**Hand-over note: kinetic stage lift, after the customer visit**

The customer builds scenery for large shows and needs one machine a year. It is a round stage lift on one axis. An outer ring floor stays at stage height and turns. A main platform rises through it with its own turning ring floor, and a small platform with a turning disc rises out of the middle of that. A few performers ride on it; it is an effect lift, not a general stage floor.

- Closed, all three floors lie level at 1,110 mm above the hall floor, like the stage around them. There is no pit and nothing to hang from, and nothing may stand above the stage.
- The main platform rises 2,300 mm at 200 mm/s, and the small one 1,140 mm more at 150 mm/s.
- The floors turn without end: outer 10, main 11, centre 30 degrees a second. All five movements may run at once.
- Payload: 1,500 kg on the outer floor; 1,000 kg on the lifts, 700 kg of it on the main floor and 300 kg on the centre. A performer may land anywhere with 1.6 kN.
- With 700 kg grouped 1.4 m off centre, the main platform's edge may sink 25 mm.
- Main platform at least 3.6 m across, centre at least 1.4 m, outer floor at least 0.9 m wide. The whole stands in a clear circle of 7.2 m.
- At most 4.5 t. It travels in trailers 2.45 m wide and 3.0 m high inside.
- The hall is dry; its floor dips by up to 10 mm.
- Supply is 400 V three-phase, 63 A. The customer's control cabinet stands apart and must connect at one place.
- Fitters must be able to work under the raised platform.

The customer lays the boards and fits skirts and safety edges. Until then the lift runs fenced off, without riders.

**Design reasoning**

## 2,300 mm of stroke from under a 1,110 mm floor

The main stroke is twice the closed height, with no pit. Whatever lifts must fold or coil away, and so must whatever guides.

| Question | Option | Verdict |
|---|---|---|
| Lifting | Cylinder or screw | A rigid one is longer than its 2,300 mm stroke; it needs a pit |
| | Scissors pushed at the foot | Closed, the arms lie at 8.5°, so the push is 2/tan 8.5° = 13 times the load, about 400 kN |
| | **Push chains** | Stored flat in magazines; the force stays equal to the load |
| Guiding | Fixed masts | Stand above the closed stage |
| | One-stage scissors | Arms of 2,240 mm span less than 2,300 mm even upright |
| | **Two-stage scissors** | Fold to 660 mm from foot pin to head pin |
| Turning | Slewing bearings | The outer floor's would be a one-piece ring of over 4 m, which doesn't fit the trailer |
| | **Castors and friction wheels** | The rings part into sectors |

So chains lift, and scissors only keep the platform level.

## Two columns and four scissors

The centre lift hangs in a frame under the main platform. Closed, that frame comes down to 220 mm above the floor, where a central main column would stand in its way. Two columns stand diagonally opposite instead, 1.32 m from the axis.

The moving parts are estimated at 2.1 t. With 300 kg in the centre, each column bears 2.4 t × 9.81 / 2 = 11.8 kN. A group of 700 kg, 1.4 m toward one column, adds 6.9 × (1.32 + 1.4) / 2.64 = 7.1 kN. That makes 18.9 kN on a 20 kN chain. With riders, 6% isn't enough for an emergency stop or a landing: the maker must confirm a rating for people that covers both, or stronger chains are needed that build no higher, at a cost in weight: closed, the housings have only 25 mm to spare. The customer's boards and skirts aren't in the model; their mass must be asked for and counted in.

The pinion radius is 6 × 60 / 2π = 57.3 mm. At an efficiency of 0.8, 20 kN needs 1,430 N m and 5.0 kW; the gearmotor gives 1,500 N m and 5.5 kW.

About the line through the columns, only the scissors resist tilt. Four of them, on the sides of a square, give an estimated 1,400 kN m/rad. The group's 9.6 kN m then tilts the platform by 6.9 mrad, or 14 mm at the rim. Two scissors would give about twice that, which is over the limit. The same arms in aluminium, with a third of the stiffness, would give three times.

Each chain ends in a spherical eye, so a tilting platform can't bend its column open. The eye's pin measures the load and stops the lift at a tenth over its payload.

## The centre column stands off the axis

The centre scissor has two sides, joined by ties and braces that keep them level. A column on the axis would run through these, so it stands 620 mm forward, beyond the scissor's pinned end. The price is a moment of 440 kg × 9.81 × 0.62 m = 2.7 kN m, which goes into the scissor's arms of 80 × 40 × 5 and ties of 100 × 60 × 6. With the 300 kg on the half away from the column it is about 3.7 kN m; the stress under that has to be worked out before release.

The load is about 570 kg with the scissor, or 5.6 kN, on a 7.5 kN chain. At that rating the 38.2 mm pinion needs 358 N m; the gearmotor gives 370. This chain lifts riders too, so its rating for people must be confirmed as well.

## Three turning floors, one drive

The floors lie on 50 castors. A gearmotor with 60.4 rpm at a 125 mm wheel gives 0.395 m/s at the running ring:

| Floor | Ring radius | Speed | Drives |
|---|---|---|---|
| Outer | 2,140 mm | 10.6°/s | 3 |
| Main | 1,900 mm | 11.9°/s | 2 |
| Centre | 700 mm | 32°/s | 1 |

Under a loaded floor, a spring presses each wheel up with 1,040 N through a rocker. At a friction of 0.45 the wheel pulls 468 N, which takes 29 N m of the motor's 38. The pivot lies only 22 mm under the ring and 90 mm from the wheel's axle, so the pull changes the pressure by 0.45 × 22 / 90 = 11%. A pivot at axle height would make it 31%.

The outer floor's drives stand at 120°, so its four seams pass them one at a time. The main floor's two stand opposite each other, and two seams pass them together.

If a group puts 3.5 kN on one castor midway between two bars, the main floor's outer running ring sees 204 MPa. S235 would leave only 15% under people, so this ring is of S355: 355 / 204 = 1.7.

Friction wheels slip, so a sensor sees a flag on each floor once a turn. The floors carry no wiring and can turn without end.

## Pieces for a single machine

One machine a year pays for no tooling. Frames are cut from stock and welded; what must fit is bored or reamed afterwards.

| Pieces | Material | Process |
|---|---|---|
| Beams, posts, bars, arms | S235 hollow section | sawn, welded |
| Rings and running rings | S235 hollow section and flat; the main floor's outer running ring S355 | three-roll bender, welded |
| Lugs, pads, track brackets, rockers | S235 plate | laser-cut |
| Tracks | S235 channel | sawn, milled to a 68 mm gauge |
| Pivot sleeves | S235 | turned, welded in, reamed in line |
| Scissor pins | 42CrMo4 | turned, induction-hardened, ground |
| Track rollers | C45 | turned |
| Rocker bushes | phosphor bronze | turned |
| Signal boards | FR4 | etched, soldered |

Chain units, gearmotors, castors, sprung side rollers, flanged bushes, load pins, levelling feet and switches are bought.

## Cables that follow two lifts

Motor and sensor cables hang freely from the main platform and lie down on the floor as it sinks. The centre platform's five leads hang in one loop, which sinks into a trough beside the scissor. All lead, some through two junction boxes, to one connector box on the base, with four inlets of different sizes, so no plug fits the wrong one.

## Travel, assembly and work underneath

The base parts into six sectors; the platform's rim and both ring floors part into four each. The floor frame and the platform's core stay whole. The core, 2,990 mm square and 820 mm deep, leans at 55° and is then 2.92 m high and 2.39 m wide.

1. Screw the feet in by the thickness of the customer's boards and level the floor frame; bolt on the base sectors one by one.
2. Pin on the main scissors and bolt down the chain units.
3. Crane on the core; pin it to scissors and chains.
4. Hang the rim sectors on their hooks, shim and screw them.
5. Fit the centre scissor and platform, lay the floors on their wheels, then wire and prove the brakes and limits.

For work underneath, 16 mm pins drop through the lower tracks behind the rollers. If the chains let go of the empty platform, each pin takes about 5.8 kN over 74 mm: 107 N m / 402 mm³ = 267 MPa, which asks for quenched and tempered steel. That is with all eight bearing alike; on four it is 534 MPa, so the supplier must confirm the yield strength. They stand 4 mm clear of the rollers, and a drop would hit them far harder, so the platform first creeps down until it rests on them. The controller stops it as soon as the chains' load pins read nothing; otherwise the motors would pull on and overload the locking pins.

## Check against the brief

| Target | Verdict |
|---|---|
| Level when closed | Met for the frames, before the boards are laid: 3,410 − 2,300 and 4,550 − 2,300 − 1,140 both give 1,110 mm, and nothing stands higher. As boards would raise the floors, the feet are screwed in by their thickness, for which they leave 40 mm |
| Strokes, lifting speeds | Met: 2,300 and 1,140 mm; about 202 and 153 mm/s |
| Turning speeds, endless | Met by the gearing; the main floor's grip under a group is to be tested |
| 1,000 kg on the lifts | Missed with riders: the chains have no confirmed rating for people. The motors suffice if the makers confirm the efficiency of 0.8; the frames are to be tested |
| 1,500 kg on the outer floor | To be tested; estimated least grip 1,700 N m for 1,430 needed |
| 1.6 kN landing | Met for the longest bar span: 97 MPa, where S235 yields at 235. Midway between castors, to be tested |
| Rim sinks 25 mm at most | To be tested: about 22 mm with the frames' own give |
| Floor sizes | Met: 4.0 m, 1.56 m and 1.07 m, for 3.6, 1.4 and 0.9 asked |
| 7.2 m circle | Met: 3.21 m radius at the connector box's stop button |
| 4.5 t | The pieces add up to about 4.0 t without boards and skirts; to be weighed. The customer must say whether the limit includes those |
| Trailer | Met: the leaning core leaves about 60 mm in width and 80 mm in height |
| Floor dips 10 mm | Met: the feet reach 13 mm further down with the locknut full |
| 63 A, all at once | Met: motor peaks add up to 40 A |
| One connection | Met |
| Work underneath | Pins provided; to be proved under load |

Weak spots that stay open:

- The main floor's full grip of 1,500 N m needs load over both drive wheels. With a group between them I estimate 430 N m for 350 needed. If it slips in the test, a third drive is needed.
- With 300 kg on one half, the centre floor's edge sinks an estimated 11 to 15 mm. I ask the customer whether that will do; if not, the centre scissor must be stiffer.
- The upper arms of the centre scissor clear the column's struts by only about 5 mm at the top stop. Welding can use that up, so it is measured before the first full rise, and the arms' corners are cut back if need be.
- Shear points stay open until the skirts are on. Until then, a switch on the fence's gate stops all movement when it is opened.

To the buyer: chains rated for people are a need that I missed. The peak forces of an emergency stop and of a landing have to be worked out with the maker for all three chains, and stronger ones found if the rating doesn't cover them. The model that follows doesn't have this yet, and can't be released before the chains' rating is confirmed. The sums and answers left open above also come before release; the tests are done on site.

design.py (build123d, millimetres) builds the pieces and their assembly, and ends with product, the parts list, where each made piece names the folder of its shop programs. Part 1 of 4:

FILE: design.py
"""Kinetic stage lift: an outer revolve, a main lift with a ring revolve, and a centre lift with a disc revolve."""

from collections import defaultdict, namedtuple
from math import acos, asin, atan2, cos, degrees, dist, hypot, pi, radians, sin, sqrt, tan

from build123d import *


Section = namedtuple("Section", "kind w h wall")
Cut = namedtuple("Cut", "section length mitre bevel holes", defaults=(0, 0, ()))  # mitres lean toward each other, bevels are parallel
Roll = namedtuple("Roll", "section radius angle")
Drill = namedtuple("Drill", "at along d depth tapped blind", defaults=(False, False))
Plate = namedtuple("Plate", "length width thick holes")
Pivot = namedtuple("Pivot", "d seat sleeve flange_d flange bush head screw access lug drop")
Chain = namedtuple("Chain", "pitch links back eye pin roller inside plate span width bend low axis high nose mouth store stand foot shaft bearing anchor")
Gear = namedtuple("Gear", "width nose half neck motor_d motor brake encoder box")
Connector = namedtuple("Connector", "thread engaged d long")
Inlet = namedtuple("Inlet", "at long window")

UP, DOWN, EAST, WEST, NORTH, SOUTH = (0, 0, 1), (0, 0, -1), (1, 0, 0), (-1, 0, 0), (0, 1, 0), (0, -1, 0)
SIDES = (-1, 1)
QUARTERS = (0, 90, 180, 270)
ON_FLOOR = (Align.CENTER, Align.CENTER, Align.MIN)
HANGING = (Align.CENTER, Align.CENTER, Align.MAX)
PITCH = {3: 0.5, 4: 0.7, 5: 0.8, 6: 1, 8: 1.25, 10: 1.5, 12: 1.75, 16: 2, 24: 3}  # ISO 261
TAP_RUNOUT = 3  # pitches of pilot hole under a blind thread
DRILL_POINT = 118


def leg(radius, offset):
    """How far a line that passes the axis at offset runs until it meets the circle."""
    return sqrt(radius**2 - offset**2)


def brace(section, rise, slope):
    """A diagonal between two parallel faces."""
    return Cut(section, rise / sin(radians(slope)), bevel=slope - 90)


def cross_holes(section, d, *along):
    return tuple(Drill((x, section.w / 2, 0), SOUTH, d, section.w) for x in along)


def plate_holes(thick, d, spots, tapped=True):
    return tuple(Drill((x, y, thick), DOWN, d, thick, tapped) for x, y in spots)


def corners(x, y, at=(0, 0)):
    return [(at[0] + i * x / 2, at[1] + j * y / 2) for i in SIDES for j in SIDES]


# Stock: hollow sections to EN 10210
CORNER = 1  # inside corner radius
SHS_100 = Section("box", 100, 100, 3)
SHS_60 = Section("box", 60, 60, 3)
SHS_50 = Section("box", 50, 50, 3)
SHS_40 = Section("box", 40, 40, 2)
SHS_30 = Section("box", 30, 30, 2)
SHS_25 = Section("box", 25, 25, 2)
RHS_100_80 = Section("box", 100, 80, 5)
RHS_100_60 = Section("box", 100, 60, 4)
RHS_100_50 = Section("box", 100, 50, 3)
RHS_80_50 = Section("box", 80, 50, 4)
RHS_80_40 = Section("box", 80, 40, 3)
RHS_40_100 = Section("box", 40, 100, 4)
RHS_40_80 = Section("box", 40, 80, 4)
RHS_30_80 = Section("box", 30, 80, 2.5)
RHS_30_50 = Section("box", 30, 50, 2)
RHS_30_40 = Section("box", 30, 40, 2)
CHS_30 = Section("tube", 30, 30, 3)
ROUND_24 = Section("round", 24, 24, 0)
ROUND_20 = Section("round", 20, 20, 0)
FLAT_60_10 = Section("rect", 60, 10, 0)
FLAT_40_10 = Section("rect", 40, 10, 0)
FLAT_30_50 = Section("rect", 30, 50, 0)
SQUARE_50 = Section("rect", 50, 50, 0)
SQUARE_40 = Section("rect", 40, 40, 0)
CHANNEL = Section("channel", 80, 50, 8)
TROUGH = Section("channel", 240, 120, 2)
ANGLE = Section("angle", 100, 100, 10)
PLATE_CORNER = 5
# Spacers are welded through a tube where a bolt clamps it, then drilled and reamed H7 in line with their two frames clamped together
FITTED = {10: (11, 19.5), 12: (13, 22.5)}  # DIN 609 fitted bolts, which dowel the sectors: k6 shank, and length of the threaded end
FRAME_SPACER, DECK_SPACER = (Cut(bar, long, holes=(Drill((long / 2, 0, 0), WEST, FITTED[d][0], long),)) for bar, long, d in ((ROUND_24, SHS_60.w, 12), (ROUND_20, RHS_30_50.w, 10)))
FRAME_SPACER_HOLE, DECK_SPACER_HOLE = 24.25, 20.25

# Levels and strokes; both lifts stand at the top
STAGE = 1110
MAIN_STROKE, CENTRE_STROKE = 2300, 1140
MAIN_TOP = STAGE + MAIN_STROKE
CENTRE_TOP = MAIN_TOP + CENTRE_STROKE
OUTER_RUN, MAIN_RUN = (top - RHS_30_50.h - FLAT_60_10.h for top in (STAGE, MAIN_TOP))  # undersides of the running rings
CENTRE_RUN = CENTRE_TOP - RHS_30_40.h - FLAT_60_10.h

# Castors and side rollers of the revolves
CASTOR_HIGH, CASTOR_D, CASTOR_WIDE, CASTOR_AXLE, CASTOR_HOLES = 100, 80, 50, 12, 100
CASTOR_PLATE = (124, 60, 4)
RUN_OFFSET = 50  # from a chord's face to the middle of the running ring
CASTOR_BRACKET = Cut(ANGLE, 130, holes=plate_holes(ANGLE.wall, 8, [(s * CASTOR_HOLES / 2, RUN_OFFSET) for s in SIDES]))
CASTOR_WINDOW, CASTOR_WINDOW_AT = (50, 40, 8), 38  # in the bracket's upright leg: wide, high, corner
CASTOR_SHELF = Plate(130, 64, 10, plate_holes(10, 8, [(s * CASTOR_HOLES / 2, 0) for s in SIDES]))
# Side rollers ride on rubber-sprung arms, which follow a rolled ring's run-out to a stop each way
GUIDE_D, GUIDE_WIDE, GUIDE_STUD, GUIDE_AXLE, GUIDE_TRAVEL, GUIDE_HEADROOM = 60, 15, 16, 20, 5, 12
GUIDE_BODY, GUIDE_ARM, GUIDE_PEG, GUIDE_HIGH = (36, 40), (80, 30, 6), 8, 53
GUIDE_SWING = degrees(GUIDE_TRAVEL / GUIDE_ARM[0])
GUIDE_POST = Cut(SQUARE_40, 40, holes=(Drill((20, 0, 0), WEST, GUIDE_STUD, 40, True),))

# Base ring: six bolted sectors
SECTOR, BASE_BAY = 60, 12
FLOOR_GAP = 90
BASE_IN = 2060
BASE_OUT = 2990
BASE_TOP, BASE_WEB = 1030, 200
BASE_INNER_CHORD = Roll(SHS_60, BASE_IN, SECTOR)
BASE_OUTER_CHORD = Roll(SHS_60, BASE_OUT, SECTOR)
BASE_MIDDLE_CHORD = Roll(SHS_50, BASE_IN, SECTOR - 2 * degrees(asin(SHS_60.w / (BASE_IN - SHS_50.w / 2))))
BASE_LEG = Cut(SHS_60, BASE_TOP - FLOOR_GAP - 2 * SHS_60.h, holes=cross_holes(SHS_60, FRAME_SPACER_HOLE, -250, 100))
BASE_STANCHION = Cut(SHS_60, BASE_LEG.length)
BASE_POST = Cut(SHS_40, BASE_WEB)
BASE_DIAGONAL = brace(SHS_25, BASE_WEB, 36)
BASE_BRACE = brace(SHS_30, BASE_LEG.length, 33)
BASE_TIE = Cut(SHS_50, leg(BASE_OUT - SHS_60.w / 2, SHS_50.w / 2) - BASE_IN - SHS_60.w / 2)
BASE_TIE_AT, BASE_FOOT_AT = 18, 27
OUTER_DRIVES = (24, 144, 264)  # three, so that the deck's seams pass them one at a time
FOOT_THREAD, FOOT_D, FOOT_PAD, FOOT_HIGH = 24, 100, 22, 165
BOSS_LAND = 10  # a foot's boss covers the side of its tube but for this land, so that it bears next to the top and bottom walls
FOOT_BOSS, FLOOR_BOSS = (Cut(SQUARE_50, high, holes=(Drill((high / 2, 0, 0), WEST, FOOT_THREAD, high, True),))
                         for high in (SHS_60.h - 2 * BOSS_LAND, SHS_100.h - 2 * BOSS_LAND))

# Pivots: H7 bores, f7 pins, flanged bushes to ISO 3547
BIG = Pivot(d=30, seat=34, sleeve=45, flange_d=42, flange=2, bush=26, head=10, screw=10, access=48, lug=15, drop=70)
SMALL = Pivot(d=20, seat=23, sleeve=32, flange_d=30, flange=1.5, bush=16.5, head=8, screw=8, access=36, lug=10, drop=50)
PIN_PLAY, END_PLAY, BUSH_PRESS, SLEEVE_PLAY, LEAD_IN, PIN_THREAD = 0.04, 0.5, 0.05, 0.1, 0.5, 20
RELIEF_DEEP, RELIEF_LONG, RELIEF_RAMP, RELIEF_R = 0.2, 2, 0.75, 0.6  # DIN 509 E 0.6 x 0.2

# Tracks: milled to gauge, welded on in pairs over a gauge axle, and closed by a stop where the rollers arrive as the lift rises
TRACK_GAUGE, ROLLER_PLAY, STOP_REACH = 68, 0.4, 50
ROLLER_D = TRACK_GAUGE - ROLLER_PLAY
TRACK_STOP = Cut(FLAT_40_10, CHANNEL.w)
# For work under a raised lift, a locking pin from the racks is dropped through each lower track, behind its roller
LOCK_D, LOCK_LONG, LOCK_HOLE, LOCK_AT, LOCK_HANDLE = 16, 90, 16.5, (46, 30), (28, 30)
PIN_RACK = Cut(SHS_60, 250, holes=tuple(Drill((50 * k, 0, SHS_60.h / 2), DOWN, LOCK_HOLE, SHS_60.h) for k in range(-2, 3)))


def track_cut(pivot, length):
    """The first hole lets the axle in, where the roller stands at the top of the stroke; the second takes the locking pin."""
    top = STOP_REACH - length / 2
    return Cut(CHANNEL, length, holes=(*plate_holes(CHANNEL.wall, pivot.access, [(top, 0)], False), Drill((top + LOCK_AT[0], CHANNEL.w / 2, LOCK_AT[1]), SOUTH, LOCK_HOLE, CHANNEL.w)))


# Main scissors: four, of two stages. About the line of the two columns they alone keep the platform level, with 1400 kN m a radian
SCISSOR_AT, FIXED_END, ARM, ARM_END = 1345, -1100, 1120, 35
FOOT_PIN, RISE = 260, 740
HEAD_PIN = FOOT_PIN + 4 * RISE
RAIL_AT, RAIL_SLEEVE = 120, 46
ARM_SLEEVE = 2 * (RAIL_AT - END_PLAY - BIG.flange) - RAIL_SLEEVE
ROLLER_WIDE = 26
KNEE_PIN = 2 * (RAIL_AT + END_PLAY) + RAIL_SLEEVE
LOWER_AXLE = KNEE_PIN + 2 * (ROLLER_WIDE + BIG.flange + END_PLAY)
UPPER_AXLE = LOWER_AXLE - 2 * (RAIL_SLEEVE + END_PLAY)
SCISSOR_ARM = Cut(RHS_100_80, 2 * (ARM + ARM_END), holes=cross_holes(RHS_100_80, BIG.sleeve, -ARM, 0, ARM))
LADDER_RAIL = Cut(RHS_40_100, 2 * (ARM + ARM_END), holes=cross_holes(RHS_40_100, BIG.sleeve, -ARM, 0, ARM))
RUNG = Cut(CHS_30, 2 * RAIL_AT - RHS_40_100.w)
TRACK = track_cut(BIG, 610)
LOWER_TRACK_AT, UPPER_TRACK_AT, TRACK_BRACKETS, BRACKET_THICK = 195, 149, (-190, 170), 10

# Push chains
TEETH, TRACK_PLAY, LINK_PLAY, MAGAZINE_WALL = 6, 1, 0.2, 4
CHAIN_60 = Chain(pitch=60, links=43, back=80, eye=19, pin=14, roller=20, inside=80, plate=7, span=150, width=200, bend=70, low=96, axis=256, high=355,
                 nose=220, mouth=130, store=1160, stand=1160, foot=12, shaft=45, bearing=(75, 16), anchor=12)
CHAIN_40 = Chain(pitch=40, links=33, back=53, eye=13, pin=10, roller=14, inside=52, plate=5, span=100, width=168, bend=47, low=68, axis=175, high=245,
                 nose=150, mouth=90, store=590, stand=570, foot=10, shaft=25, bearing=(47, 12), anchor=8)
COLUMN_AT = 935  # on the diagonal
CENTRE_COLUMN = (-65, -620)
SADDLE_TOP = 4040
# Each chain ends in an eye with a spherical bearing (ISO 12240-1, GE 20), half a pitch from the hinge row toward the shoulders. A platform that tilts
# under load therefore can't bend its column, and the thrust always presses the links shut. The eye's pin measures the load
EYE_D, EYE_WIDE, EYE_BALL, EYE_RISE, EYE_DROP, EYE_SWING = 52, 12, (24, 16), 28, 32, 3
LOAD_PIN_D, LOAD_PIN_HEAD, LOAD_PIN_FLAG, LOAD_PIN_SCREW = 20, (28, 28), 4, 28
HEAD_LUG = Plate(84, 56, 15, plate_holes(15, 6, [(LOAD_PIN_SCREW, 56 / 2 - EYE_DROP)]))
HEAD_FORK = EYE_BALL[1] + 2 * (END_PLAY + HEAD_LUG.thick)
FOOT_LEDGE, MAGAZINE_FOOT = 32, 30
KEYS = {45: (14, 3.5), 25: (8, 3), 20: (6, 2.5)}  # DIN 6885: width, and height over the shaft
FLANGE_SPIGOT, FLANGE_PCD, FLANGE_BOLTS = 150, 170, 6
MAIN_GEAR = Gear(width=200, nose=115, half=125, neck=260, motor_d=220, motor=320, brake=190, encoder=60, box=(130, 140, 65))
CENTRE_GEAR = Gear(width=120, nose=75, half=80, neck=140, motor_d=160, motor=220, brake=140, encoder=50, box=(100, 110, 55))
DECK_GEAR = Gear(width=110, nose=52, half=52, neck=80, motor_d=125, motor=150, brake=80, encoder=34, box=(100, 105, 60))
COUPLING_D, COUPLING_LONG, COUPLING_GAP = 85, 100, 15
CENTRE_GEAR_AT = CHAIN_40.width / 2 + COUPLING_LONG + 2 * COUPLING_GAP
GEAR_FEET = corners(CENTRE_GEAR.width + FOOT_LEDGE, 130, (-CENTRE_GEAR.width / 2, -15))
CAM_BOX, CAM_SCREWS, CAM_FLANGE, CAM_SHAFT = (80, 80, 150), 100, 6, 12
POWER, SIGNAL = Connector(23, 12, 28, 55), Connector(12, 9, 18, 45)  # M23 for motors, M12 to IEC 61076-2-101 for all that runs on 24 V


def pitch_radius(chain):
    return TEETH * chain.pitch / (2 * pi)


def pinion_axis(chain):
    """Seen from the hinge row at the housing's foot; the outer row of shafts lies one pitch from the hinge row."""
    return chain.pitch + pitch_radius(chain), chain.axis


def housing_feet(chain):
    return corners(chain.width + FOOT_LEDGE, chain.nose + chain.mouth - 2 * FOOT_LEDGE, (0, (chain.nose - chain.mouth) / 2))


def magazine_feet(chain):
    return [(s * (chain.span / 2 + MAGAZINE_FOOT), 0) for s in SIDES]


MAIN_BED_AT, CENTRE_BED_AT = (0, 45), (-120, 60)
MAIN_BED = Plate(280, 370, 15, plate_holes(15, CHAIN_60.anchor, [(x, y - MAIN_BED_AT[1]) for x, y in housing_feet(CHAIN_60)]))
CENTRE_BED = Plate(520, 350, 12, plate_holes(12, CHAIN_40.anchor, [
    (x - CENTRE_BED_AT[0], y - CENTRE_BED_AT[1]) for x, y in housing_feet(CHAIN_40) + [(x - CENTRE_GEAR_AT, y + pinion_axis(CHAIN_40)[0]) for x, y in GEAR_FEET]]))
MAIN_MAGAZINE_PAD = Plate(250, 50, MAIN_BED.thick, plate_holes(MAIN_BED.thick, CHAIN_60.anchor, magazine_feet(CHAIN_60)))
CENTRE_MAGAZINE_PAD = Plate(200, 50, CENTRE_BED.thick, plate_holes(CENTRE_BED.thick, CHAIN_40.anchor, magazine_feet(CHAIN_40)))
HEAD_PAD = Plate(110, 110, 15, ())
SADDLE = Plate(140, 100, 12, ())

# Floor frame; its spokes part from it with the base sectors, so that it travels leaning in a high trailer, as the platform's core does
FLOOR_TOP = FLOOR_GAP + SHS_100.h
FLOOR_BEAM = Cut(SHS_100, 2 * SCISSOR_AT, mitre=45)
DRIVE_BEAM = Cut(SHS_100, 2 * SCISSOR_AT - SHS_100.w)
PIVOT_STUB = Cut(SHS_100, 100)
SPOKE_AT, SPOKE_GAP, SPOKE_BOLTS, SPOKE_LOW = 100, 5, (50, 110), FLOOR_GAP + SHS_60.h
SPOKE = Cut(SHS_60, 680, holes=tuple(Drill((x - SPOKE_GAP - 680 / 2, 0, SHS_60.h / 2), DOWN, FRAME_SPACER_HOLE, SHS_60.h) for x in SPOKE_BOLTS))
SPOKE_MIDDLE = SCISSOR_AT + SHS_100.w / 2 + SPOKE_GAP + SPOKE.length / 2
SPOKE_PAD = Plate(140, 80, 20, plate_holes(20, 12, [(x - 140 / 2, 0) for x in SPOKE_BOLTS]))  # drilled and tapped through its spoke
PIN_RACK_AT, PIT_STOP_AT = -600, 40
BUFFER_D, BUFFER_HIGH, REST_AT, CORNER_FOOT_AT = 60, 10, 1880, 1250
REST_CAP = Plate(70, 70, 12, plate_holes(12, 10, [(0, 0)]))

# Main platform: four rim sectors, hooked on and bolted to the corner trusses of a square core
RIM_R, RIM_LOW, RIM_HIGH, RIM_BAY = 2000, 2960, 3350, 18
RIM_WEB = RIM_HIGH - RIM_LOW - 2 * SHS_50.h
SEAM_GAP, SHIM = 4, 3  # the weldments' tolerances go into a gap between the sectors and a shim of 0 to 6 behind each seam
RIM_CHORD = Roll(SHS_50, RIM_R - SHS_50.w / 2, 90 - degrees(SEAM_GAP / RIM_R))
END_POST_AT = (SEAM_GAP + FLAT_30_50.w) / 2
RIM_POST = Cut(SHS_30, RIM_WEB)
RIM_DIAGONAL = brace(SHS_25, RIM_WEB, 31)
SPLICE_ROWS, SPLICE_FACE = (-20, 75), RIM_R - SHS_50.w - 1
RIM_END_POST = Cut(FLAT_30_50, RIM_WEB, holes=tuple(Drill((x, 0, FLAT_30_50.h / 2), DOWN, 12, 24, True, True) for x in SPLICE_ROWS))  # drilled and tapped through the splice plate
CORE_AT, CORE_HIGH, CORE_POST_AT = 830, HEAD_PIN + BIG.drop + RHS_80_50.h, 270
CORE_TOP = MAIN_RUN - CASTOR_HIGH - CASTOR_SHELF.thick
CORE_WEB = CORE_TOP - RIM_LOW - 2 * SHS_60.h
CORNER_R = CORE_AT * sqrt(2) - RHS_100_60.h / 2
SPLICE_PLATE = Plate(CORE_HIGH - RIM_LOW, 90, 12, plate_holes(12, 13.5, [(x + (RIM_HIGH - CORE_HIGH) / 2, s * END_POST_AT) for x in SPLICE_ROWS for s in SIDES], False))
SPLICE_SHIM = Plate(SPLICE_PLATE.length - 2 * SHS_60.h, 60, SHIM, plate_holes(SHIM, 13.5, [hole.at[:2] for hole in SPLICE_PLATE.holes], False))
SPLICE_NECK, SPLICE_LEDGE = 56, 3250  # the rim's hooks lie on the plate's shoulders
RIM_HOOK, HOOK_NOSE, HOOK_PLAY = Plate(66, 20, 10, ()), 12, 4
CORNER_POST = Cut(RHS_100_60, CORE_HIGH - RIM_LOW)
CORE_CHORD = Cut(SHS_60, (CORNER_R - RHS_100_60.h / 2) * sqrt(2), mitre=45)
CORE_POST = Cut(SHS_50, CORE_WEB)
CORE_DIAGONAL = brace(SHS_25, CORE_WEB, 31)
CORNER_CHORD = Cut(SHS_50, SPLICE_FACE - SHIM - SPLICE_PLATE.thick - CORNER_R - RHS_100_60.w / 2)
COLUMN_POST = Cut(SHS_50, CORE_HIGH - RIM_LOW - 2 * SHS_50.h)
CORNER_DIAGONAL = brace(SHS_30, COLUMN_POST.length, 31)
SCISSOR_BEAM = Cut(RHS_80_50, 2 * SCISSOR_AT - SHS_50.w * sqrt(2), mitre=45)
BEAM_TIE = Cut(SHS_50, SCISSOR_AT + RHS_80_50.w / 2 - CORE_AT + SHS_60.w / 2)
REST_POST = Cut(SHS_60, RIM_LOW - MAIN_STROKE - BUFFER_HIGH - REST_CAP.thick - FLOOR_TOP)
MAIN_DRIVES, CASTOR_STEP = (-96, 84), 30
INNER_RUN_R = CORE_AT / cos(radians(CASTOR_STEP))

# Hanging frame
HANG_AT, HANG_LOW, HANG_POST_AT, HANG_STRUTS = 450, 2520, 260, (-215, 500)
HANGER = Cut(SHS_60, RIM_LOW - HANG_LOW - SHS_60.h)
HANG_RAIL = Cut(SHS_60, 2 * CORE_AT + SHS_60.w)
HANG_BEAM = Cut(SHS_60, 2 * HANG_AT - SHS_60.w)
BED_TOP = RIM_LOW - 20
HANG_STRUT = brace(RHS_30_40, BED_TOP - RHS_100_50.h - HANG_LOW - SHS_60.h, 58)

# Centre scissor: two sides, two stages. It bears the moment of the off-centre column, and its wide ties keep the sides level
BED_AT, INNER_ARM_AT, SMALL_FIXED_END, SMALL_ARM, SMALL_ARM_END = 400, 380, -550, 550, 25
PLAIN_SLEEVE = 50
BUSHED_SLEEVE = PLAIN_SLEEVE - 2 * SMALL.flange
OUTER_ARM_AT = INNER_ARM_AT + PLAIN_SLEEVE + END_PLAY
SMALL_PIN = 2 * PLAIN_SLEEVE + 3 * END_PLAY
BED_BEAM, BED_BEAM_AT = Cut(RHS_100_50, 2 * CORE_AT - SHS_60.w), 420
CENTRE_ARM = Cut(RHS_40_80._replace(wall=5), 2 * (SMALL_ARM + SMALL_ARM_END), holes=cross_holes(RHS_40_80, SMALL.sleeve, -SMALL_ARM, 0, SMALL_ARM))
ARM_TIE, ARM_TIE_AT = Cut(RHS_100_60._replace(wall=6), 2 * INNER_ARM_AT - RHS_40_80.w), 460
ARM_BRACE, ARM_BRACE_AT = brace(SHS_25, ARM_TIE.length, 65), 200
SMALL_TRACK = track_cut(SMALL, 300)
TRACK_PACKER = Cut(FLAT_40_10, SMALL_TRACK.length)

# Centre platform
CENTRE_R, CENTRE_LOW, CENTRE_POSTS, CENTRE_DRIVE, CROSS_AT = 780, 4255, 12, 180, 190
FRAME_TOP = CENTRE_RUN - RHS_30_40.h
SMALL_FOOT_PIN = BED_TOP + SMALL.drop
SMALL_HEAD_PIN = FRAME_TOP - RHS_80_40.h - SMALL.drop
CENTRE_LOWER_RING = Roll(SHS_30, CENTRE_R - SHS_30.w / 2, 180)
CENTRE_RING = Roll(RHS_30_40, CENTRE_R - RHS_30_40.w / 2, 180)
CENTRE_POST = Cut(SHS_25, FRAME_TOP - CENTRE_LOW - SHS_30.h)
CENTRE_REST_POST = Cut(SHS_60, CENTRE_LOW - CENTRE_STROKE - BUFFER_HIGH - REST_CAP.thick - BED_TOP)
END_BEAM = Cut(RHS_40_80, 2 * BED_AT + RHS_80_40.w)
SIDE_BEAM = Cut(RHS_80_40, -2 * CENTRE_COLUMN[1] - RHS_40_80.w)
CROSS_BEAM = Cut(SHS_40, 2 * BED_AT - RHS_80_40.w)
OUTRIGGER = Cut(SHS_40, 308)
LONG_STRUT, SHORT_STRUT = (brace(SHS_40, FRAME_TOP - RHS_40_80.h - SADDLE_TOP, slope) for slope in (40, 52))
KING_BEARING = (25, 52, 15)  # 6205, sealed
KING_SEAT, HUB_SEAT = KING_BEARING[0] - 0.01, KING_BEARING[1] - 0.01  # g6 under the standing ring, so that the deck lifts off; M7 round the turning one
KING_D, KING_SPIGOT, KING_THREAD, HUB_D, HUB_SHOULDER = 32, 20, 26, 120, 46
HUB_CAP, HUB_CAP_PLAY, HUB_SCREW_CIRCLE = (96, 8), 0.1, 72  # the cap bears on the outer ring and closes the hub
HUB_SCREWS = [Drill((*Vector(HUB_SCREW_CIRCLE / 2, 0, CENTRE_TOP - CENTRE_RUN - HUB_CAP[1]).rotate(Axis.Z, turn),), DOWN, 8, 16, True, True) for turn in QUARTERS]
KING_PLATE = Plate(120, 2 * CROSS_AT + 20, 15, plate_holes(15, KING_SPIGOT + 0.2, [(0, 0)], False))
KING_SHOULDER = CENTRE_RUN + FLAT_60_10.h - FRAME_TOP - KING_PLATE.thick
KING_TOP = KING_SHOULDER + KING_BEARING[2] - END_PLAY
CENTRE_SPOKES = 8
CENTRE_SPOKE = Cut(RHS_30_40._replace(wall=4), leg(CENTRE_R - RHS_30_40.w, RHS_30_40.w / 2) - HUB_D / 2)
CENTRE_RUNNER = Roll(FLAT_60_10, CENTRE_R - RHS_30_40.w - RUN_OFFSET, 180)

# Ring decks: four bolted sectors each
BAR = RHS_30_50
OUTER_IN, OUTER_OUT, OUTER_STEP, OUTER_NOGGINS, OUTER_SPLICE = 2030, 3100, 10, 2700, -8
MAIN_IN, MAIN_STEP, MAIN_NOGGINS, MAIN_SPLICE = 795, 15, 1450, -79
OUTER_DECK_HOOP = Roll(BAR, OUTER_IN + BAR.w / 2, 90)
OUTER_RIM_FACE = OUTER_OUT - BAR.w
OUTER_DECK_RIM = Roll(RHS_30_80, OUTER_RIM_FACE + BAR.w / 2, 90)
OUTER_DECK_BAR = Cut(BAR, leg(OUTER_RIM_FACE, BAR.w / 2) - OUTER_IN - BAR.w)
OUTER_END_BAR = Cut(BAR, leg(OUTER_RIM_FACE, BAR.w) - OUTER_IN - BAR.w, holes=cross_holes(BAR, DECK_SPACER_HOLE, -300, 260))
OUTER_SHORT_BAR = Cut(BAR, leg(OUTER_RIM_FACE, BAR.w / 2) - OUTER_NOGGINS - BAR.w / 2)
OUTER_NOGGIN, MAIN_NOGGIN = (Cut(BAR, 2 * r * tan(radians(step / 2)) - BAR.w / cos(radians(step / 2)), mitre=step / 2)
                             for r, step in ((OUTER_NOGGINS, OUTER_STEP), (MAIN_NOGGINS, MAIN_STEP)))
OUTER_END_NOGGIN, MAIN_END_NOGGIN = (cut._replace(length=cut.length - BAR.w / 2 / cos(radians(cut.mitre))) for cut in (OUTER_NOGGIN, MAIN_NOGGIN))
OUTER_DRIVE_RUNNER = Roll(FLAT_60_10, BASE_IN + SHS_60.w / 2 + RUN_OFFSET, 90)
OUTER_IDLE_RUNNER = Roll(FLAT_60_10, BASE_OUT - SHS_60.w / 2 - RUN_OFFSET, 90)
MAIN_DECK_HOOP = Roll(RHS_30_80, MAIN_IN + BAR.w / 2, 90)
MAIN_DECK_RIM = Roll(BAR, RIM_R - BAR.w / 2, 90 - 2 * degrees(asin(BAR.w / (RIM_R - BAR.w))))
MAIN_DECK_BAR = Cut(BAR, leg(RIM_R - BAR.w, BAR.w / 2) - MAIN_IN - BAR.w)
MAIN_END_BAR = Cut(BAR, RIM_R - 5 - MAIN_IN - BAR.w, holes=cross_holes(BAR, DECK_SPACER_HOLE, -250, 400))
MAIN_DRIVE_RUNNER = Roll(FLAT_60_10, RIM_R - SHS_50.w - RUN_OFFSET, 90)
MAIN_IDLE_RUNNER = Roll(FLAT_60_10, INNER_RUN_R, 90)

# Friction drives, from the underside of the running ring, +x toward the chord
WHEEL_D, WHEEL_WIDE, WHEEL_SHAFT = 125, 40, 20
ROCKER_AT, ROCKER_THICK, ROCKER_R, ROCKER_ARM, ROCKER_REACH, ROCKER_EYE = -28, 8, 55, 54, 125, 36
ROCKER_SPIGOT, ROCKER_SCREWS, ROCKER_BORE, ROCKER_PLAY = 50, 58, 20, 0.2
ROCKER_COLLAR, ROCKER_HOLE = (ROCKER_EYE, 5), 12.5
PIVOT_Y, PIVOT_Z, SPRING_AT = 90, -22, (5, -100)  # the pivot lies close under the ring, so that the wheel's pull hardly changes its pressure
DRIVE_PLATE_TOP, DRIVE_PLATE_THICK = -22, 12
DRIVE_PLATE_HOLES = plate_holes(DRIVE_PLATE_THICK, 10, [SPRING_AT])
DRIVE_LUG = Plate(40, ROCKER_EYE, 20, plate_holes(20, 12, [(0, 0)]))
ROCKER_SWING = degrees(((WHEEL_D - ROCKER_ARM) / 2 + DRIVE_PLATE_TOP - DRIVE_PLATE_THICK) / (ROCKER_REACH - PIVOT_Y))
SPRING_TAB = Plate(2 * (SPRING_AT[0] - ROCKER_AT), 40, 8, plate_holes(8, 16, [(0, 0)], False))
SPRING_TOP, SPRING_D, SPRING_FITTED = -70, 32, 70
DRIVE_SPRING = (4.5, 9, 95)  # wire, active coils, free length: 560 N as fitted; at the wheel 1040 N, and 100 N less for each mm that it rises
SEAT_FLANGE, SEAT_SPIGOT, SEAT_HOLE = (36, 3), (22, 15), 10.5  # diameter and height; the seat centres the spring on its bolt
RISE_STOP = {"outer": 4, "main": 10, "centre": 9}  # from the spring tab to its stop nut, twice what the wheel may lift an empty deck; drawn as under load

# Electrics
BOX, BOX_WALL, BOX_LID, BOX_PILLARS, BOX_FIXINGS = (130, 130, 60), 3, 15, 7, 70
BOX_GLANDS = [(-33, -1), (0, -1), (-33, 1), (0, 1), (33, 1), (33, -1)]
BOARD, BOARD_HOLES, BOARD_AT = (96, 84, 1.6), (86, 74), 11
BOX_PLATE = Plate(100, 260, 6, plate_holes(6, 5, [(0, s * BOX_FIXINGS / 2 - 60) for s in SIDES]))
BOX_TAB = Plate(160, 100, 6, plate_holes(6, 5, [(30, s * BOX_FIXINGS / 2) for s in SIDES]))
BOX_ARM, BOX_ARM_AT, CENTRE_BOX_Z = Cut(SHS_40, 210), -510, 2640
PANEL, PANEL_FIXINGS, PANEL_AT, PANEL_Z = (600, 310, 130), (340, 220), 120, 560  # a partition parts 400 V, at -x, from the signals
LID_TOP = 8
PANEL_GLANDS = {f"power {k + 1}": (22 * k - 260, 45 + 45 * (k % 2)) for k in range(11)} | {f"signal {k + 1}": (14 * k + 38, 30 + 38 * (k % 3)) for k in range(17)}
PANEL_PLATE = Plate(380, 260, 6, plate_holes(6, 5, corners(*PANEL_FIXINGS)))
# Bulkhead housings of sizes 24 B, 6 B, 16 B and 10 B: no hood fits another's inlet
INLETS = {"Inlet": Inlet(-200, 140, 112), "Brake inlet": Inlet(-65, 80, 52), "Encoder inlet": Inlet(85, 113, 85), "Control inlet": Inlet(220, 93, 65)}
INLET_WIDE, INLET_HIGH, INLET_WINDOW, INLET_FLANGE, INLET_FIXINGS = 43, 29, 35, 4, (32, 5)
STOP_AT = (150, 110)
TERMINALS, TERMINAL, STRIP_AT = 44, (5.2, 100, 66), 150  # an earth block two wide, and three-level blocks: 126 ways on each rail, for 74 cores at 400 V and 114 at 24 V
DEVICE_SCREWS, DEVICE_FLANGE = [(s * 45, 0) for s in SIDES], (104, 30, BOX_WALL)
DEVICE_PLATE = Plate(110, 110, 6, plate_holes(6, 5, DEVICE_SCREWS))
PIT_STOP = (72, 72, 55)
HEIGHT_SENSOR, HEIGHT_SENSOR_AT = (72, 100, 55), -153

# The leads to the centre platform hang in one loop between two clamps; it sinks into a trough, which keeps it from the scissor
CABLE_TROUGH, TROUGH_AT, LOOP_AT = Cut(TROUGH, 660), -286, -550
CLAMP, CLAMP_SCREWS = (92, 20, 20), [(s * 39, 0) for s in SIDES]
CLAMP_PAD = Plate(120, 40, 6, plate_holes(6, 5, CLAMP_SCREWS))
MOTOR_CABLE, TRUNK_CABLE, SIGNAL_CABLE, EARTH_WIRE, LOOM, CABLE_BEND = 12, 9, 7, 6, 16, 4  # diameters; bend radius in diameters
LOOP_LEADS = {"index": (-26, SIGNAL_CABLE), "load": (-14, SIGNAL_CABLE), "encoder": (-2, SIGNAL_CABLE), "earth": (10, EARTH_WIRE), "motor": (24, MOTOR_CABLE)}
GLAND_THREAD, GLAND_BORE, GLAND_LONG, GLAND_HIGH = 20, 13, 28, 36
SENSOR_D, SENSOR_LONG, SENSOR_PROUD, SENSOR_AT = 12, 60, 25, {"outer": 129, "main": -164, "centre": 201}  # the outer and the centre one
SENSOR_TAB = Plate(130, 40, 6, plate_holes(6, 12.5, [(-45, 0)], False))
SENSOR_OFFSET = SENSOR_TAB.length / 2 - SENSOR_TAB.holes[0].at[0] - RUN_OFFSET  # from the middle of the running ring
INDEX_FLAG = Plate(24, 24, 12, ())  # its thickness keeps the bars of a sagging deck out of the sensor's range
SENSOR_GAP = {"outer": 4, "main": 5, "centre": 3}  # under the flag of a level deck, which its load bows down and its drive wheels up
EARTH_TAB = Plate(60, 50, 6, plate_holes(6, 6, [(10, s * 10) for s in SIDES]))  # left bare under the lugs
LUG_EYE, LUG_THICK, LUG_BARREL, LUG_AXIS, LUG_LONG = 12, 1.5, 7, 4, 22
TIE_WIDE, TIE_THICK, TIE_BAY = 8, 1.5, 15

# Standard fasteners; screws in tapped steel go in with medium thread locker
HEX = {8: (13, 5.3, 6.8), 10: (16, 6.4, 8.4), 12: (18, 7.5, 10.8), 24: (36, 15, 21.5)}  # across flats, head, nut
CAP_HEAD = {4: (7, 3), 5: (8.5, 4), 6: (10, 5), 8: (13, 6), 10: (16, 8), 12: (18, 10), 3: (5.5, 2.5)}  # diameter, key
THIN_NUT, NYLON_RING = {10: 5, 24: 12}, {10: (15, 3), 12: (16.9, 3.6)}  # ISO 4035, ISO 7040
COUNTERSINK = 2.24  # ISO 10642, in diameters
WASHERS = {8: (8.4, 24, 2), 10: (10.5, 30, 2.5), 12: (13, 24, 2.5)}  # ISO 7093; M12 to ISO 7089


# Shapes that several pieces share


def profile(section):
    kind, w, h, wall = section
    with BuildSketch() as sketch:
        if kind == "box":
            RectangleRounded(w, h, CORNER + wall)
            RectangleRounded(w - 2 * wall, h - 2 * wall, CORNER, mode=Mode.SUBTRACT)
        elif kind == "tube":
            Circle(w / 2)
            Circle(w / 2 - wall, mode=Mode.SUBTRACT)
        elif kind == "round":
            Circle(w / 2)
        elif kind == "rect":
            Rectangle(w, h)
        elif kind == "angle":
            Polygon((0, 0), (w, 0), (w, wall), (wall, wall), (wall, h), (0, h), align=None)
        else:
            Rectangle(w, h, align=(Align.CENTER, Align.MIN))
            with Locations((0, wall)):
                Rectangle(w - 2 * wall, h, align=(Align.CENTER, Align.MIN), mode=Mode.SUBTRACT)
    return sketch.sketch


def bore(hole):
    """What drill and tap take out."""
    with BuildPart() as tool:
        with BuildSketch(Plane.XZ):
            outline = [(0, 0), (hole.d / 2, 0), (hole.d / 2, hole.depth), (0, hole.depth)]
            if hole.blind:
                core, floor = (hole.d - PITCH[hole.d]) / 2, hole.depth + TAP_RUNOUT * PITCH[hole.d]
                outline[3:] = [(core, hole.depth), (core, floor), (0, floor + core / tan(radians(DRILL_POINT / 2)))]
            Polygon(*outline, align=None)
        revolve(axis=Axis.Z)
    return Plane(hole.at, z_dir=hole.along) * tool.part


def sawn(cut):
    """A length of stock along x, about its middle; with mitres, +y is its long side."""
    with BuildPart() as member:
        extrude(Plane.YZ * profile(cut.section), cut.length / 2 + cut.section.w + cut.section.h, both=True)
        for end in SIDES:
            inward = (-end, tan(radians(cut.mitre)), end * tan(radians(cut.bevel)))
            split(bisect_by=Plane((end * cut.length / 2, 0, 0), z_dir=inward))
        for hole in cut.holes:
            add(bore(hole), mode=Mode.SUBTRACT)
    return member.part


def track(cut):
    with BuildPart() as part:
        add(sawn(cut))
        with Locations((0, 0, CHANNEL.wall)):
            Box(cut.length, TRACK_GAUGE, CHANNEL.h, align=ON_FLOOR, mode=Mode.SUBTRACT)
    return part.part


def rolled(roll):
    """An arc of stock about z, from the x axis on."""
    with BuildPart() as arc:
        revolve(Plane.XZ * Pos(roll.radius, 0) * profile(roll.section), Axis.Z, roll.angle)
    return arc.part


def flat(plate, square=False):
    with BuildPart() as part:
        with BuildSketch() as outline:
            Rectangle(plate.length, plate.width)
            if not square:
                fillet(outline.vertices(), PLATE_CORNER)
        extrude(amount=plate.thick)
        for hole in plate.holes:
            add(bore(hole), mode=Mode.SUBTRACT)
    return part.part


def sleeve(outside, inside, length, lead_in=LEAD_IN):
    with BuildPart() as part:
        with BuildSketch():
            Circle(outside / 2)
            Circle(inside / 2, mode=Mode.SUBTRACT)
        extrude(amount=length)
        if lead_in:
            chamfer(part.edges().filter_by(GeomType.CIRCLE), lead_in)
    return part.part


def pin(pivot, length):
    """The head stands on z = 0, over a grinding relief; the far end is tapped for the cap."""
    head, shank = pivot.sleeve / 2, (pivot.d - PIN_PLAY) / 2
    neck = shank - RELIEF_DEEP
    with BuildPart() as part:
        with BuildSketch(Plane.XZ) as half:
            Polygon((0, -length), (shank, -length), (shank, -RELIEF_LONG), (neck, RELIEF_RAMP - RELIEF_LONG), (neck, 0), (head, 0), (head, pivot.head), (0, pivot.head), align=None)
            fillet(half.vertices().sort_by_distance((neck, 0))[0], RELIEF_R)
        revolve(axis=Axis.Z)
        chamfer(part.edges().filter_by(GeomType.CIRCLE).sort_by(Axis.Z)[-1], pivot.head / 4)
        chamfer(part.edges().filter_by(GeomType.CIRCLE).sort_by(Axis.Z)[0], 2 * LEAD_IN)
        add(bore(Drill((0, 0, -length), UP, pivot.screw, PIN_THREAD, True, True)), mode=Mode.SUBTRACT)
    return part.part


def pin_cap(pivot):
    with BuildPart() as part:
        Cylinder(pivot.sleeve / 2, pivot.head, align=ON_FLOOR)
        chamfer(part.edges().filter_by(GeomType.CIRCLE).sort_by(Axis.Z)[-1], pivot.head / 4)
        with Locations((0, 0, pivot.head)):
            CounterSinkHole((pivot.screw + 1) / 2, COUNTERSINK * pivot.screw / 2, counter_sink_angle=90)
    return part.part


def bush(pivot):
    with BuildPart() as part:
        Cylinder(pivot.flange_d / 2, pivot.flange, align=ON_FLOOR)
        Cylinder((pivot.seat + BUSH_PRESS) / 2, pivot.bush - pivot.flange, align=HANGING)
        chamfer(part.edges().filter_by(GeomType.CIRCLE).sort_by(Axis.Z)[0], LEAD_IN)
        Hole(pivot.d / 2)
    return part.part


def lug(pivot):
    """The eye is at the origin, the welded edge at -y."""
    eye, foot = pivot.sleeve / 2 + pivot.lug, pivot.sleeve / 2 + 1.5 * pivot.lug
    with BuildPart() as part:
        with BuildSketch():
            with BuildLine():
                Polyline((-eye, 0), (-foot, -pivot.drop), (foot, -pivot.drop), (eye, 0))
                ThreePointArc((eye, 0), (0, eye), (-eye, 0))
            make_face()
            Circle((pivot.sleeve + SLEEVE_PLAY) / 2, mode=Mode.SUBTRACT)
        extrude(amount=pivot.lug)
    return part.part


def track_bracket(beam, back):
    """From the side of a beam to the flange of a track; the origin is on the roller's axis, in the scissor's plane."""
    side, face, seat = beam.w / 2, -BIG.drop - CORNER - beam.wall, -CHANNEL.w / 2
    heel = -BIG.drop - beam.h + CORNER + beam.wall
    with BuildPart() as part:
        with BuildSketch() as outline:
            Polygon((side, face), (side, heel), (back - CHANNEL.h, heel), (back, face), (back, seat), (back - CHANNEL.h, seat), (back - CHANNEL.h, face), align=None)
            fillet(outline.vertices().sort_by_distance((back - CHANNEL.h, face))[0], PLATE_CORNER)
        extrude(amount=BRACKET_THICK)
    return part.part


def drive_plate(runner, inside=True):
    """Carries a friction drive; one edge follows the chord, inside or outside of which it is welded."""
    with BuildPart() as part:
        with BuildSketch():
            with Locations((ROCKER_AT + ROCKER_PLAY + 2, 0)):
                Rectangle(2 * RUN_OFFSET, 2 * ROCKER_REACH, align=(Align.MIN, Align.CENTER))
            with Locations((ROCKER_AT - ROCKER_THICK, ROCKER_REACH)):  # the ear that stops the rocker
                Rectangle(20, 20, align=(Align.MIN, Align.MAX))
            with Locations((ROCKER_AT + ROCKER_PLAY + DRIVE_LUG.thick, PIVOT_Y + DRIVE_LUG.length / 2)):  # the notch that locates the lug
                Rectangle(WHEEL_WIDE, PIVOT_Y, align=Align.MAX, mode=Mode.SUBTRACT)
            with Locations((-WHEEL_WIDE / 2, 0)):
                RectangleRounded(2 * WHEEL_WIDE + 8, WHEEL_D + 5, PLATE_CORNER + 1, mode=Mode.SUBTRACT)
            with Locations((-runner.radius if inside else runner.radius, 0)):
                Circle(runner.radius + (RUN_OFFSET if inside else -RUN_OFFSET), mode=Mode.INTERSECT if inside else Mode.SUBTRACT)
        extrude(amount=DRIVE_PLATE_THICK)
        add(bore(DRIVE_PLATE_HOLES[0]), mode=Mode.SUBTRACT)
    return part.part


def rod(d, start, end):
    with BuildPart() as part:
        with BuildSketch(Plane(start, z_dir=Vector(end) - Vector(start))):
            Circle(d / 2)
        extrude(amount=dist(start, end))
    return part.part


def keyed(d, start, end, play=0):
    """A shaft along x with its parallel key, or with play the bore that takes it."""
    wide, high = KEYS[d]
    with BuildPart() as part:
        with BuildSketch(Plane.YZ.offset(start)):
            Circle((d + play) / 2)
            Rectangle(wide + play, d / 2 + high + play, align=(Align.CENTER, Align.MIN))
        extrude(amount=end - start)
    return part.part


def chain_link(c, head=False):
    """Hangs by its eyes at the origin, and carries the next link's hinge shaft and one drive shaft. The shoulders at +y lock the column."""
    inner, middle, outer, belly = c.inside / 2, c.inside / 2 + c.plate, c.inside / 2 + 2 * c.plate, 0.6 * c.eye
    with BuildPart() as link:
        with BuildSketch(Plane.YZ.offset(inner)):
            Polygon((0, 0), (-c.eye, -belly), (-c.eye, belly - c.pitch), (0, LINK_PLAY / 2 - c.pitch), (c.back, LINK_PLAY / 2 - c.pitch), (c.back, 0), align=None)
        extrude(amount=2 * c.plate)
        add(rod(2 * c.eye + 1, (middle, 0, -c.pitch), (outer, 0, -c.pitch)), mode=Mode.SUBTRACT)
        add(rod(2 * c.eye, (inner, 0, -c.pitch), (middle, 0, -c.pitch)))
        if not head:
            add(rod(2 * c.eye + 1, (inner, 0, 0), (middle + LINK_PLAY, 0, 0)), mode=Mode.SUBTRACT)
            add(rod(2 * c.eye, (middle + LINK_PLAY, 0, 0), (outer, 0, 0)))
            add(rod(c.pin + LINK_PLAY / 2, (inner, 0, 0), (outer, 0, 0)), mode=Mode.SUBTRACT)
        for y, z in ((0, -c.pitch), (c.pitch, -c.pitch / 2)):
            add(rod(c.pin, (0, y, z), (c.span / 2, y, z)))
            add(rod(c.roller, (outer + 1, y, z), (c.span / 2, y, z)))
        mirror(about=Plane.YZ)
        if head:
            Box(2 * outer, c.back, c.pitch / 4, align=(Align.CENTER, Align.MIN, Align.MAX))
            with BuildSketch(Plane.YZ):
                with Locations((c.pitch / 2, EYE_RISE)):
                    Circle(EYE_D / 2)
                    Rectangle(0.7 * EYE_D, EYE_RISE, align=(Align.CENTER, Align.MAX))
            extrude(amount=EYE_WIDE / 2, both=True)
            for d, mode in ((EYE_BALL[0], Mode.ADD), (LOAD_PIN_D, Mode.SUBTRACT)):
                add(rod(d, *[(s * EYE_BALL[1] / 2, c.pitch / 2, EYE_RISE) for s in SIDES]), mode=mode)
    return link.part


def guide_rails(c, column):
    """The rails on both sides of the hinge rollers: round the quarter turn into the column, or round the magazine's return bend."""
    near = c.roller / 2 + TRACK_PLAY
    far = near + 2 * c.plate
    with BuildSketch() as rails:
        for offset, mode in ((far, Mode.ADD), (near, Mode.SUBTRACT), (-near, Mode.ADD), (-far, Mode.SUBTRACT)):
            with Locations((offset, c.low - offset)):
                if column:
                    RectangleRounded(c.store, c.store, c.bend + offset, align=(Align.MAX, Align.MIN), mode=mode)
                else:
                    SlotOverall(c.store + c.bend + 2 * offset, 2 * (c.bend + offset), align=(Align.MAX, Align.MIN), mode=mode)
        with Locations((-c.mouth, 0)):
            Rectangle(2 * c.store, c.high, align=(Align.MIN if column else Align.MAX, Align.MIN), mode=Mode.INTERSECT)
    return rails.sketch


def flange_bolts():
    return [(FLANGE_PCD / 2 * cos(2 * pi * k / FLANGE_BOLTS), FLANGE_PCD / 2 * sin(2 * pi * k / FLANGE_BOLTS)) for k in range(FLANGE_BOLTS)]


def housing_holes(c):
    y, z = pinion_axis(c)
    holes = [Drill((c.width / 2, y + s * CAM_SCREWS / 2, z), WEST, 6, 14, True) for s in SIDES]
    return holes + [Drill((-c.width / 2, y + u, z + v), EAST, 10, 22, True) for u, v in flange_bolts() if c is CHAIN_60]


def chain_housing(c):
    clear, (y, z) = c.span / 2 + 2, pinion_axis(c)
    with BuildPart() as housing:
        with Locations((clear, -c.mouth, 0)):
            Box(c.width / 2 - clear, c.nose + c.mouth, c.high, align=Align.MIN)
        fillet(housing.edges().filter_by(Axis.X).group_by(Axis.Z)[-1], c.foot)
        extrude(Plane.YZ.offset(clear) * guide_rails(c, True), clear - c.inside / 2 - 2 * c.plate - 2, dir=WEST)
        add(rod(c.shaft + 2, (clear, y, z), (c.width / 2, y, z)), mode=Mode.SUBTRACT)
        add(rod(c.bearing[0], (clear, y, z), (clear + c.bearing[1], y, z)), mode=Mode.SUBTRACT)
        for u, v in ((c.nose - c.roller, c.high - c.roller), (c.nose - c.roller, c.low), (-c.pitch, c.high - c.roller)):  # spacers
            add(rod(c.roller, (0, u, v), (clear, u, v)))
            add(rod(c.roller, (c.width / 2 - 3, u, v), (c.width / 2, u, v)), mode=Mode.SUBTRACT)
            with BuildSketch(Plane.YZ.offset(c.width / 2)):  # their sunk bolt heads
                with Locations((u, v)):
                    RegularPolygon(0.4 * c.roller, 6)
            extrude(amount=-3)
        with Locations((0, c.nose, 0)):  # the cover in front of the pinions
            Box(clear, MAGAZINE_WALL, c.high - c.foot, align=(Align.MIN, Align.MAX, Align.MIN))
        mirror(about=Plane.YZ)
        with BuildSketch():
            with Locations((0, (c.nose - c.mouth) / 2)):
                Rectangle(c.width + 2 * FOOT_LEDGE, c.nose + c.mouth)
            with Locations(*housing_feet(c)):
                Circle(c.anchor / 2 + 1, mode=Mode.SUBTRACT)
        extrude(amount=c.foot)
        if c is CHAIN_60:
            add(rod(FLANGE_SPIGOT, (-c.width / 2, y, z), (4 - c.width / 2, y, z)), mode=Mode.SUBTRACT)
        add([bore(hole) for hole in housing_holes(c)], mode=Mode.SUBTRACT)
    return housing.part


def magazine(c):
    clear, reach = c.span / 2 + 2, c.bend + c.back + 4
    with BuildPart() as store:
        for grow, mode in ((MAGAZINE_WALL, Mode.ADD), (0, Mode.SUBTRACT)):
            with Locations((0, -c.mouth, c.low + c.bend)):
                Box(2 * (clear + grow), c.store + reach + grow - c.mouth, 2 * (reach + grow), align=(Align.CENTER, Align.MAX, Align.CENTER), mode=mode)
        for side in SIDES:
            extrude(Plane.YZ.offset(side * clear) * guide_rails(c, False), clear - c.inside / 2 - 2 * c.plate - 2, dir=(-side, 0, 0))
        with BuildSketch(Plane.YZ):  # the window between the two levels
            with Locations((-(c.store + c.mouth) / 2, c.low + c.bend)):
                SlotOverall(c.store - 2 * c.mouth, c.bend / 2)
        extrude(amount=c.width, both=True, mode=Mode.SUBTRACT)
        with Locations(*[(x, y, c.low + c.bend) for x, y in corners(2 * clear + 3 * MAGAZINE_WALL, c.store / 3, (0, -(c.store + c.mouth) / 2))]):  # straps across the window
            Box(MAGAZINE_WALL, MAGAZINE_FOOT, 2 * reach)
        with BuildSketch(Plane((0, -c.stand, 0))):
            Rectangle(c.span + 3 * MAGAZINE_FOOT, 1.5 * MAGAZINE_FOOT)
            with Locations(*magazine_feet(c)):
                Circle(c.anchor / 2 + 1, mode=Mode.SUBTRACT)
        extrude(amount=c.foot)
    return store.part

def pinion_shaft(c, stub):
    """Twin pinions along x, with involute flanks for the chain's rollers; a tooth gap looks toward -y."""
    radius, gap, clear = pitch_radius(c), c.roller / 2 + LINK_PLAY, c.span / 2 + 2
    flank = [Vector(cos(t) + t * sin(t), sin(t) - t * cos(t)).rotate(Axis.Z, degrees(gap / radius)) * radius for t in (0, 0.3, 0.5, 0.7, 0.85, 1, 1.15)]
    back = [Vector(p.X, -p.Y) for p in flank]
    with BuildPart() as shaft:
        with BuildSketch(Plane.YZ.offset(c.inside / 2 + 2 * c.plate + 3)):
            with BuildLine():
                for k in range(TEETH):
                    rising, falling = ([p.rotate(Axis.Z, 360 / TEETH * k) for p in points] for points in (flank, back))
                    Spline(*falling)
                    ThreePointArc(falling[0], Vector(radius - gap, 0).rotate(Axis.Z, 360 / TEETH * k), rising[0])
                    Spline(*rising)
                    Line(rising[-1], falling[-1].rotate(Axis.Z, 360 / TEETH))
            make_face()
        extrude(amount=(c.span - c.inside) / 2 - 2 * c.plate - 4, dir=EAST)
        mirror(about=Plane.YZ)
        add(rod(c.shaft + 10, (LINK_PLAY - clear, 0, 0), (clear - LINK_PLAY, 0, 0)))
        add(rod(c.shaft, (-c.width / 2, 0, 0), (c.width / 2 - 1, 0, 0)))
        add(keyed(c.shaft, -c.width / 2 - stub, -c.width / 2))
        with Locations((c.width / 2, 0, 0)):  # the slot that turns the cam switch
            Box(24, CAM_SHAFT + 0.1, CAM_SHAFT / 2 + 0.1, mode=Mode.SUBTRACT)
    return shaft.part


def gear_sockets(g):
    """The power socket on the terminal box, and the encoder's socket."""
    x = -g.width / 2
    return [(POWER, Plane((x, -g.neck - 20 - g.box[1], g.motor_d / 2 + g.box[2] / 2), z_dir=SOUTH)),
            (SIGNAL, Plane((x, -g.neck - g.motor - g.brake - g.encoder / 2, -g.motor_d / 4 - 4), z_dir=DOWN))]


def socket(kind, plane):
    return rod(kind.thread, tuple(plane.origin - plane.z_dir * 10), tuple(plane.origin + plane.z_dir * kind.engaged))


def plug(kind):
    with BuildPart() as part:
        Cylinder(kind.d / 2, kind.long, align=ON_FLOOR)
        chamfer(part.edges().sort_by(Axis.Z)[-1], kind.d / 6)
        Cylinder(kind.thread / 2, kind.engaged + 1, align=ON_FLOOR, mode=Mode.SUBTRACT)
    return part.part


def crown_wheel(g, face=0, play=0):
    return rod(1.1 * g.nose + 2 * play, (face - 0.3 * g.width + play, 0, 0), (face - 0.5 * g.width - play, 0, 0))


def gearmotor(g):
    """A right-angle gearmotor: the output is the x axis, the gear case lies behind x = 0, and motor, brakes and encoder run toward -y."""
    x, tail = -g.width / 2, -g.neck - g.motor
    with BuildPart() as unit:
        with BuildSketch(Plane.YZ):
            with Locations(((g.nose - g.neck) / 2, 0)):
                RectangleRounded(g.nose + g.neck, 2 * g.half, g.half / 4)
        extrude(amount=-g.width)
        with Locations((x, g.nose, 0)):  # ribs on the nose, and the oil plug over them
            with Locations(*[(0, 0, k * g.half / 4) for k in range(-2, 2)]):
                Box(0.7 * g.width, 6, g.half / 8, mode=Mode.SUBTRACT)
        with BuildSketch(Plane((x, g.nose, 0.55 * g.half), z_dir=NORTH)):
            RegularPolygon(g.half / 8, 6)
        extrude(amount=3)
        with BuildSketch(Plane((x, -g.neck, 0), x_dir=EAST, z_dir=SOUTH)):  # the finned stator frame
            Circle(0.43 * g.motor_d)
            with PolarLocations(0.45 * g.motor_d, 20):
                Rectangle(0.08 * g.motor_d, 4)
        extrude(amount=g.motor)
        add(rod(g.motor_d, (x, -g.neck, 0), (x, -g.neck - 14, 0)))
        add(rod(g.motor_d, (x, tail, 0), (x, tail - g.brake, 0)))
        chamfer(unit.edges().filter_by(GeomType.CIRCLE).sort_by(Axis.Y)[0], g.motor_d / 16)
        add(rod(g.motor_d / 2, (x, tail - g.brake, 0), (x, tail - g.brake - g.encoder, 0)))
        with BuildSketch(Plane((x, -g.neck - 20 - g.box[1] / 2, g.motor_d / 4))):
            RectangleRounded(g.box[0], g.box[1], 8)
        extrude(amount=g.motor_d / 4 + g.box[2])
        box_top = Plane((x, -g.neck - 20 - g.box[1] / 2, g.motor_d / 2 + g.box[2]))
        with BuildSketch(box_top.offset(-10)):  # the seam and the screws of the terminal box's lid
            Rectangle(g.box[0] + 2, g.box[1] + 2)
            RectangleRounded(g.box[0] - 3, g.box[1] - 3, 6.5, mode=Mode.SUBTRACT)
        extrude(amount=1.5, mode=Mode.SUBTRACT)
        with BuildSketch(box_top):
            with GridLocations(g.box[0] - 20, g.box[1] - 20, 2, 2):
                RegularPolygon(4.5, 6)
        extrude(amount=3)
        with Locations((x, -g.neck - 55, -0.4 * g.motor_d)):  # the rating plate
            Box(40, 65, 0.1 * g.motor_d, align=HANGING)
        with BuildSketch(Plane((x, tail - g.brake, 0), x_dir=EAST, z_dir=NORTH)):  # vents in the fan cowl
            with PolarLocations(0.34 * g.motor_d, 12):
                Rectangle(0.12 * g.motor_d, 8)
        extrude(amount=4, mode=Mode.SUBTRACT)
        add([socket(*each) for each in gear_sockets(g)])
    return unit.part


def pillars(size):
    return corners(size[0] - 2 * BOX_PILLARS, size[1] - 2 * BOX_PILLARS)


def enclosure(size, fixings, bosses, holes):
    with BuildPart() as box:
        with BuildSketch():
            RectangleRounded(size[0], size[1], 6)
        extrude(amount=size[2])
        with BuildSketch(Plane.XY.offset(BOX_WALL)):
            Rectangle(size[0] - 2 * BOX_WALL, size[1] - 4 * BOX_WALL)
            with Locations(*pillars(size)):
                RectangleRounded(2 * BOX_PILLARS, 2 * BOX_PILLARS, 3, mode=Mode.SUBTRACT)
        extrude(amount=size[2], mode=Mode.SUBTRACT)
        with Locations(*bosses):
            Cylinder(4, BOARD_AT, align=ON_FLOOR)
        with Locations(*fixings):
            Hole(2.75)
        add([bore(hole) for hole in holes], mode=Mode.SUBTRACT)
    return box.part


def lid(size):
    with BuildPart() as part:
        with BuildSketch():
            RectangleRounded(size[0], size[1], 6)
        extrude(amount=BOX_LID)
        chamfer(part.edges().group_by(Axis.Z)[-1], 1.5)
        with BuildSketch():
            Rectangle(size[0] - 2 * BOX_WALL, size[1] - 4 * BOX_WALL)
            with Locations(*pillars(size)):
                RectangleRounded(2 * BOX_PILLARS, 2 * BOX_PILLARS, 3, mode=Mode.SUBTRACT)
        extrude(amount=BOX_LID - LID_TOP, mode=Mode.SUBTRACT)
        with Locations(*[(x, y, BOX_LID) for x, y in pillars(size)]):
            CounterBoreHole(2.25, 4, 5)
    return part.part


def inlet_fixings(size):
    return corners(size.long - 2 * INLET_FIXINGS[1], INLET_FIXINGS[0])


def inlet(size):
    with BuildPart() as part:
        Box(size.long, INLET_WIDE, INLET_FLANGE, align=ON_FLOOR)
        with Locations(*inlet_fixings(size)):
            Hole(2.25)
        with BuildSketch():
            RectangleRounded(size.window + 6, INLET_WIDE, 5)
            Rectangle(size.window - 2, INLET_WINDOW, mode=Mode.SUBTRACT)
            with Locations((size.window / 2 - 11, 15)):  # the key
                Rectangle(6, 6)
        extrude(amount=INLET_HIGH)
        Box(size.window - 1, INLET_WINDOW - 1, 20, align=HANGING)
    return part.part


def device_socket(size):
    return SIGNAL, Plane((0, size[1] / 2, size[2] / 2), z_dir=NORTH)


def device(size):
    """A small housing with two ears, and a socket at +y."""
    with BuildPart() as part:
        Box(*DEVICE_FLANGE, align=ON_FLOOR)
        with Locations(*DEVICE_SCREWS):
            Hole(2.75)
        with BuildSketch():
            RectangleRounded(size[0], size[1], 6)
        extrude(amount=size[2])
        add(socket(*device_socket(size)))
    return part.part


BOX_HOLES = ([Drill((x, y, BOX[2]), DOWN, 4, 14, True) for x, y in pillars(BOX)] + [Drill((x, y, BOARD_AT), DOWN, 3, 8, True) for x, y in corners(*BOARD_HOLES)]
             + [Drill((x, s * BOX[1] / 2, GLAND_HIGH), (0, -s, 0), GLAND_THREAD, 2 * BOX_WALL, True) for x, s in BOX_GLANDS])
RAIL_SCREWS = [(s * (TERMINALS * TERMINAL[0] / 2 + 10), 0) for s in SIDES]
PANEL_BOSSES = [(s * STRIP_AT + x, y) for s in SIDES for x, y in RAIL_SCREWS]
INLET_SCREWS = [(size.at + x, PANEL[2] / 2 + y) for size in INLETS.values() for x, y in inlet_fixings(size)]
PANEL_HOLES = ([Drill((x, y, PANEL[2]), DOWN, 4, 14, True) for x, y in pillars(PANEL)] + [Drill((x, y, BOARD_AT), DOWN, 4, 9, True) for x, y in PANEL_BOSSES]
               + [Drill((x, -PANEL[1] / 2, z), NORTH, GLAND_THREAD, 2 * BOX_WALL, True) for x, z in PANEL_GLANDS.values()]
               + [Drill((x, PANEL[1] / 2, z), SOUTH, 4, 2 * BOX_WALL, True) for x, z in INLET_SCREWS])
PANEL_LID_HOLES = [Drill((*STOP_AT, BOX_LID), DOWN, 22, LID_TOP, True)]
DECK_GEAR_HOLES = [Drill((0, y, z), WEST, 8, 14, True) for y, z in corners(ROCKER_SCREWS, ROCKER_SCREWS)]
WHEEL_END = Drill((WHEEL_WIDE / 2 - END_PLAY, 0, 0), WEST, 8, 18, True)
CAM_SOCKET = (SIGNAL, Plane((0, -CAM_BOX[1] / 2, CAM_BOX[2] - 40), z_dir=SOUTH))
LOAD_PIN_SOCKET = (SIGNAL, Plane.XY.offset(LOAD_PIN_HEAD[1]))


def hexagon(flats, high):
    with BuildPart() as part:
        Cylinder(flats / sqrt(3) + 0.01, high, align=ON_FLOOR)
        chamfer(part.edges().filter_by(GeomType.CIRCLE), flats / 16)
        with BuildSketch():
            RegularPolygon(flats / 2, 6, major_radius=False)
        extrude(amount=high, mode=Mode.INTERSECT)
    return part.part


def hex_bolt(d, length):
    with BuildPart() as bolt:
        add(hexagon(*HEX[d][:2]))
        Cylinder(d / 2, length, align=HANGING)
    return bolt.part
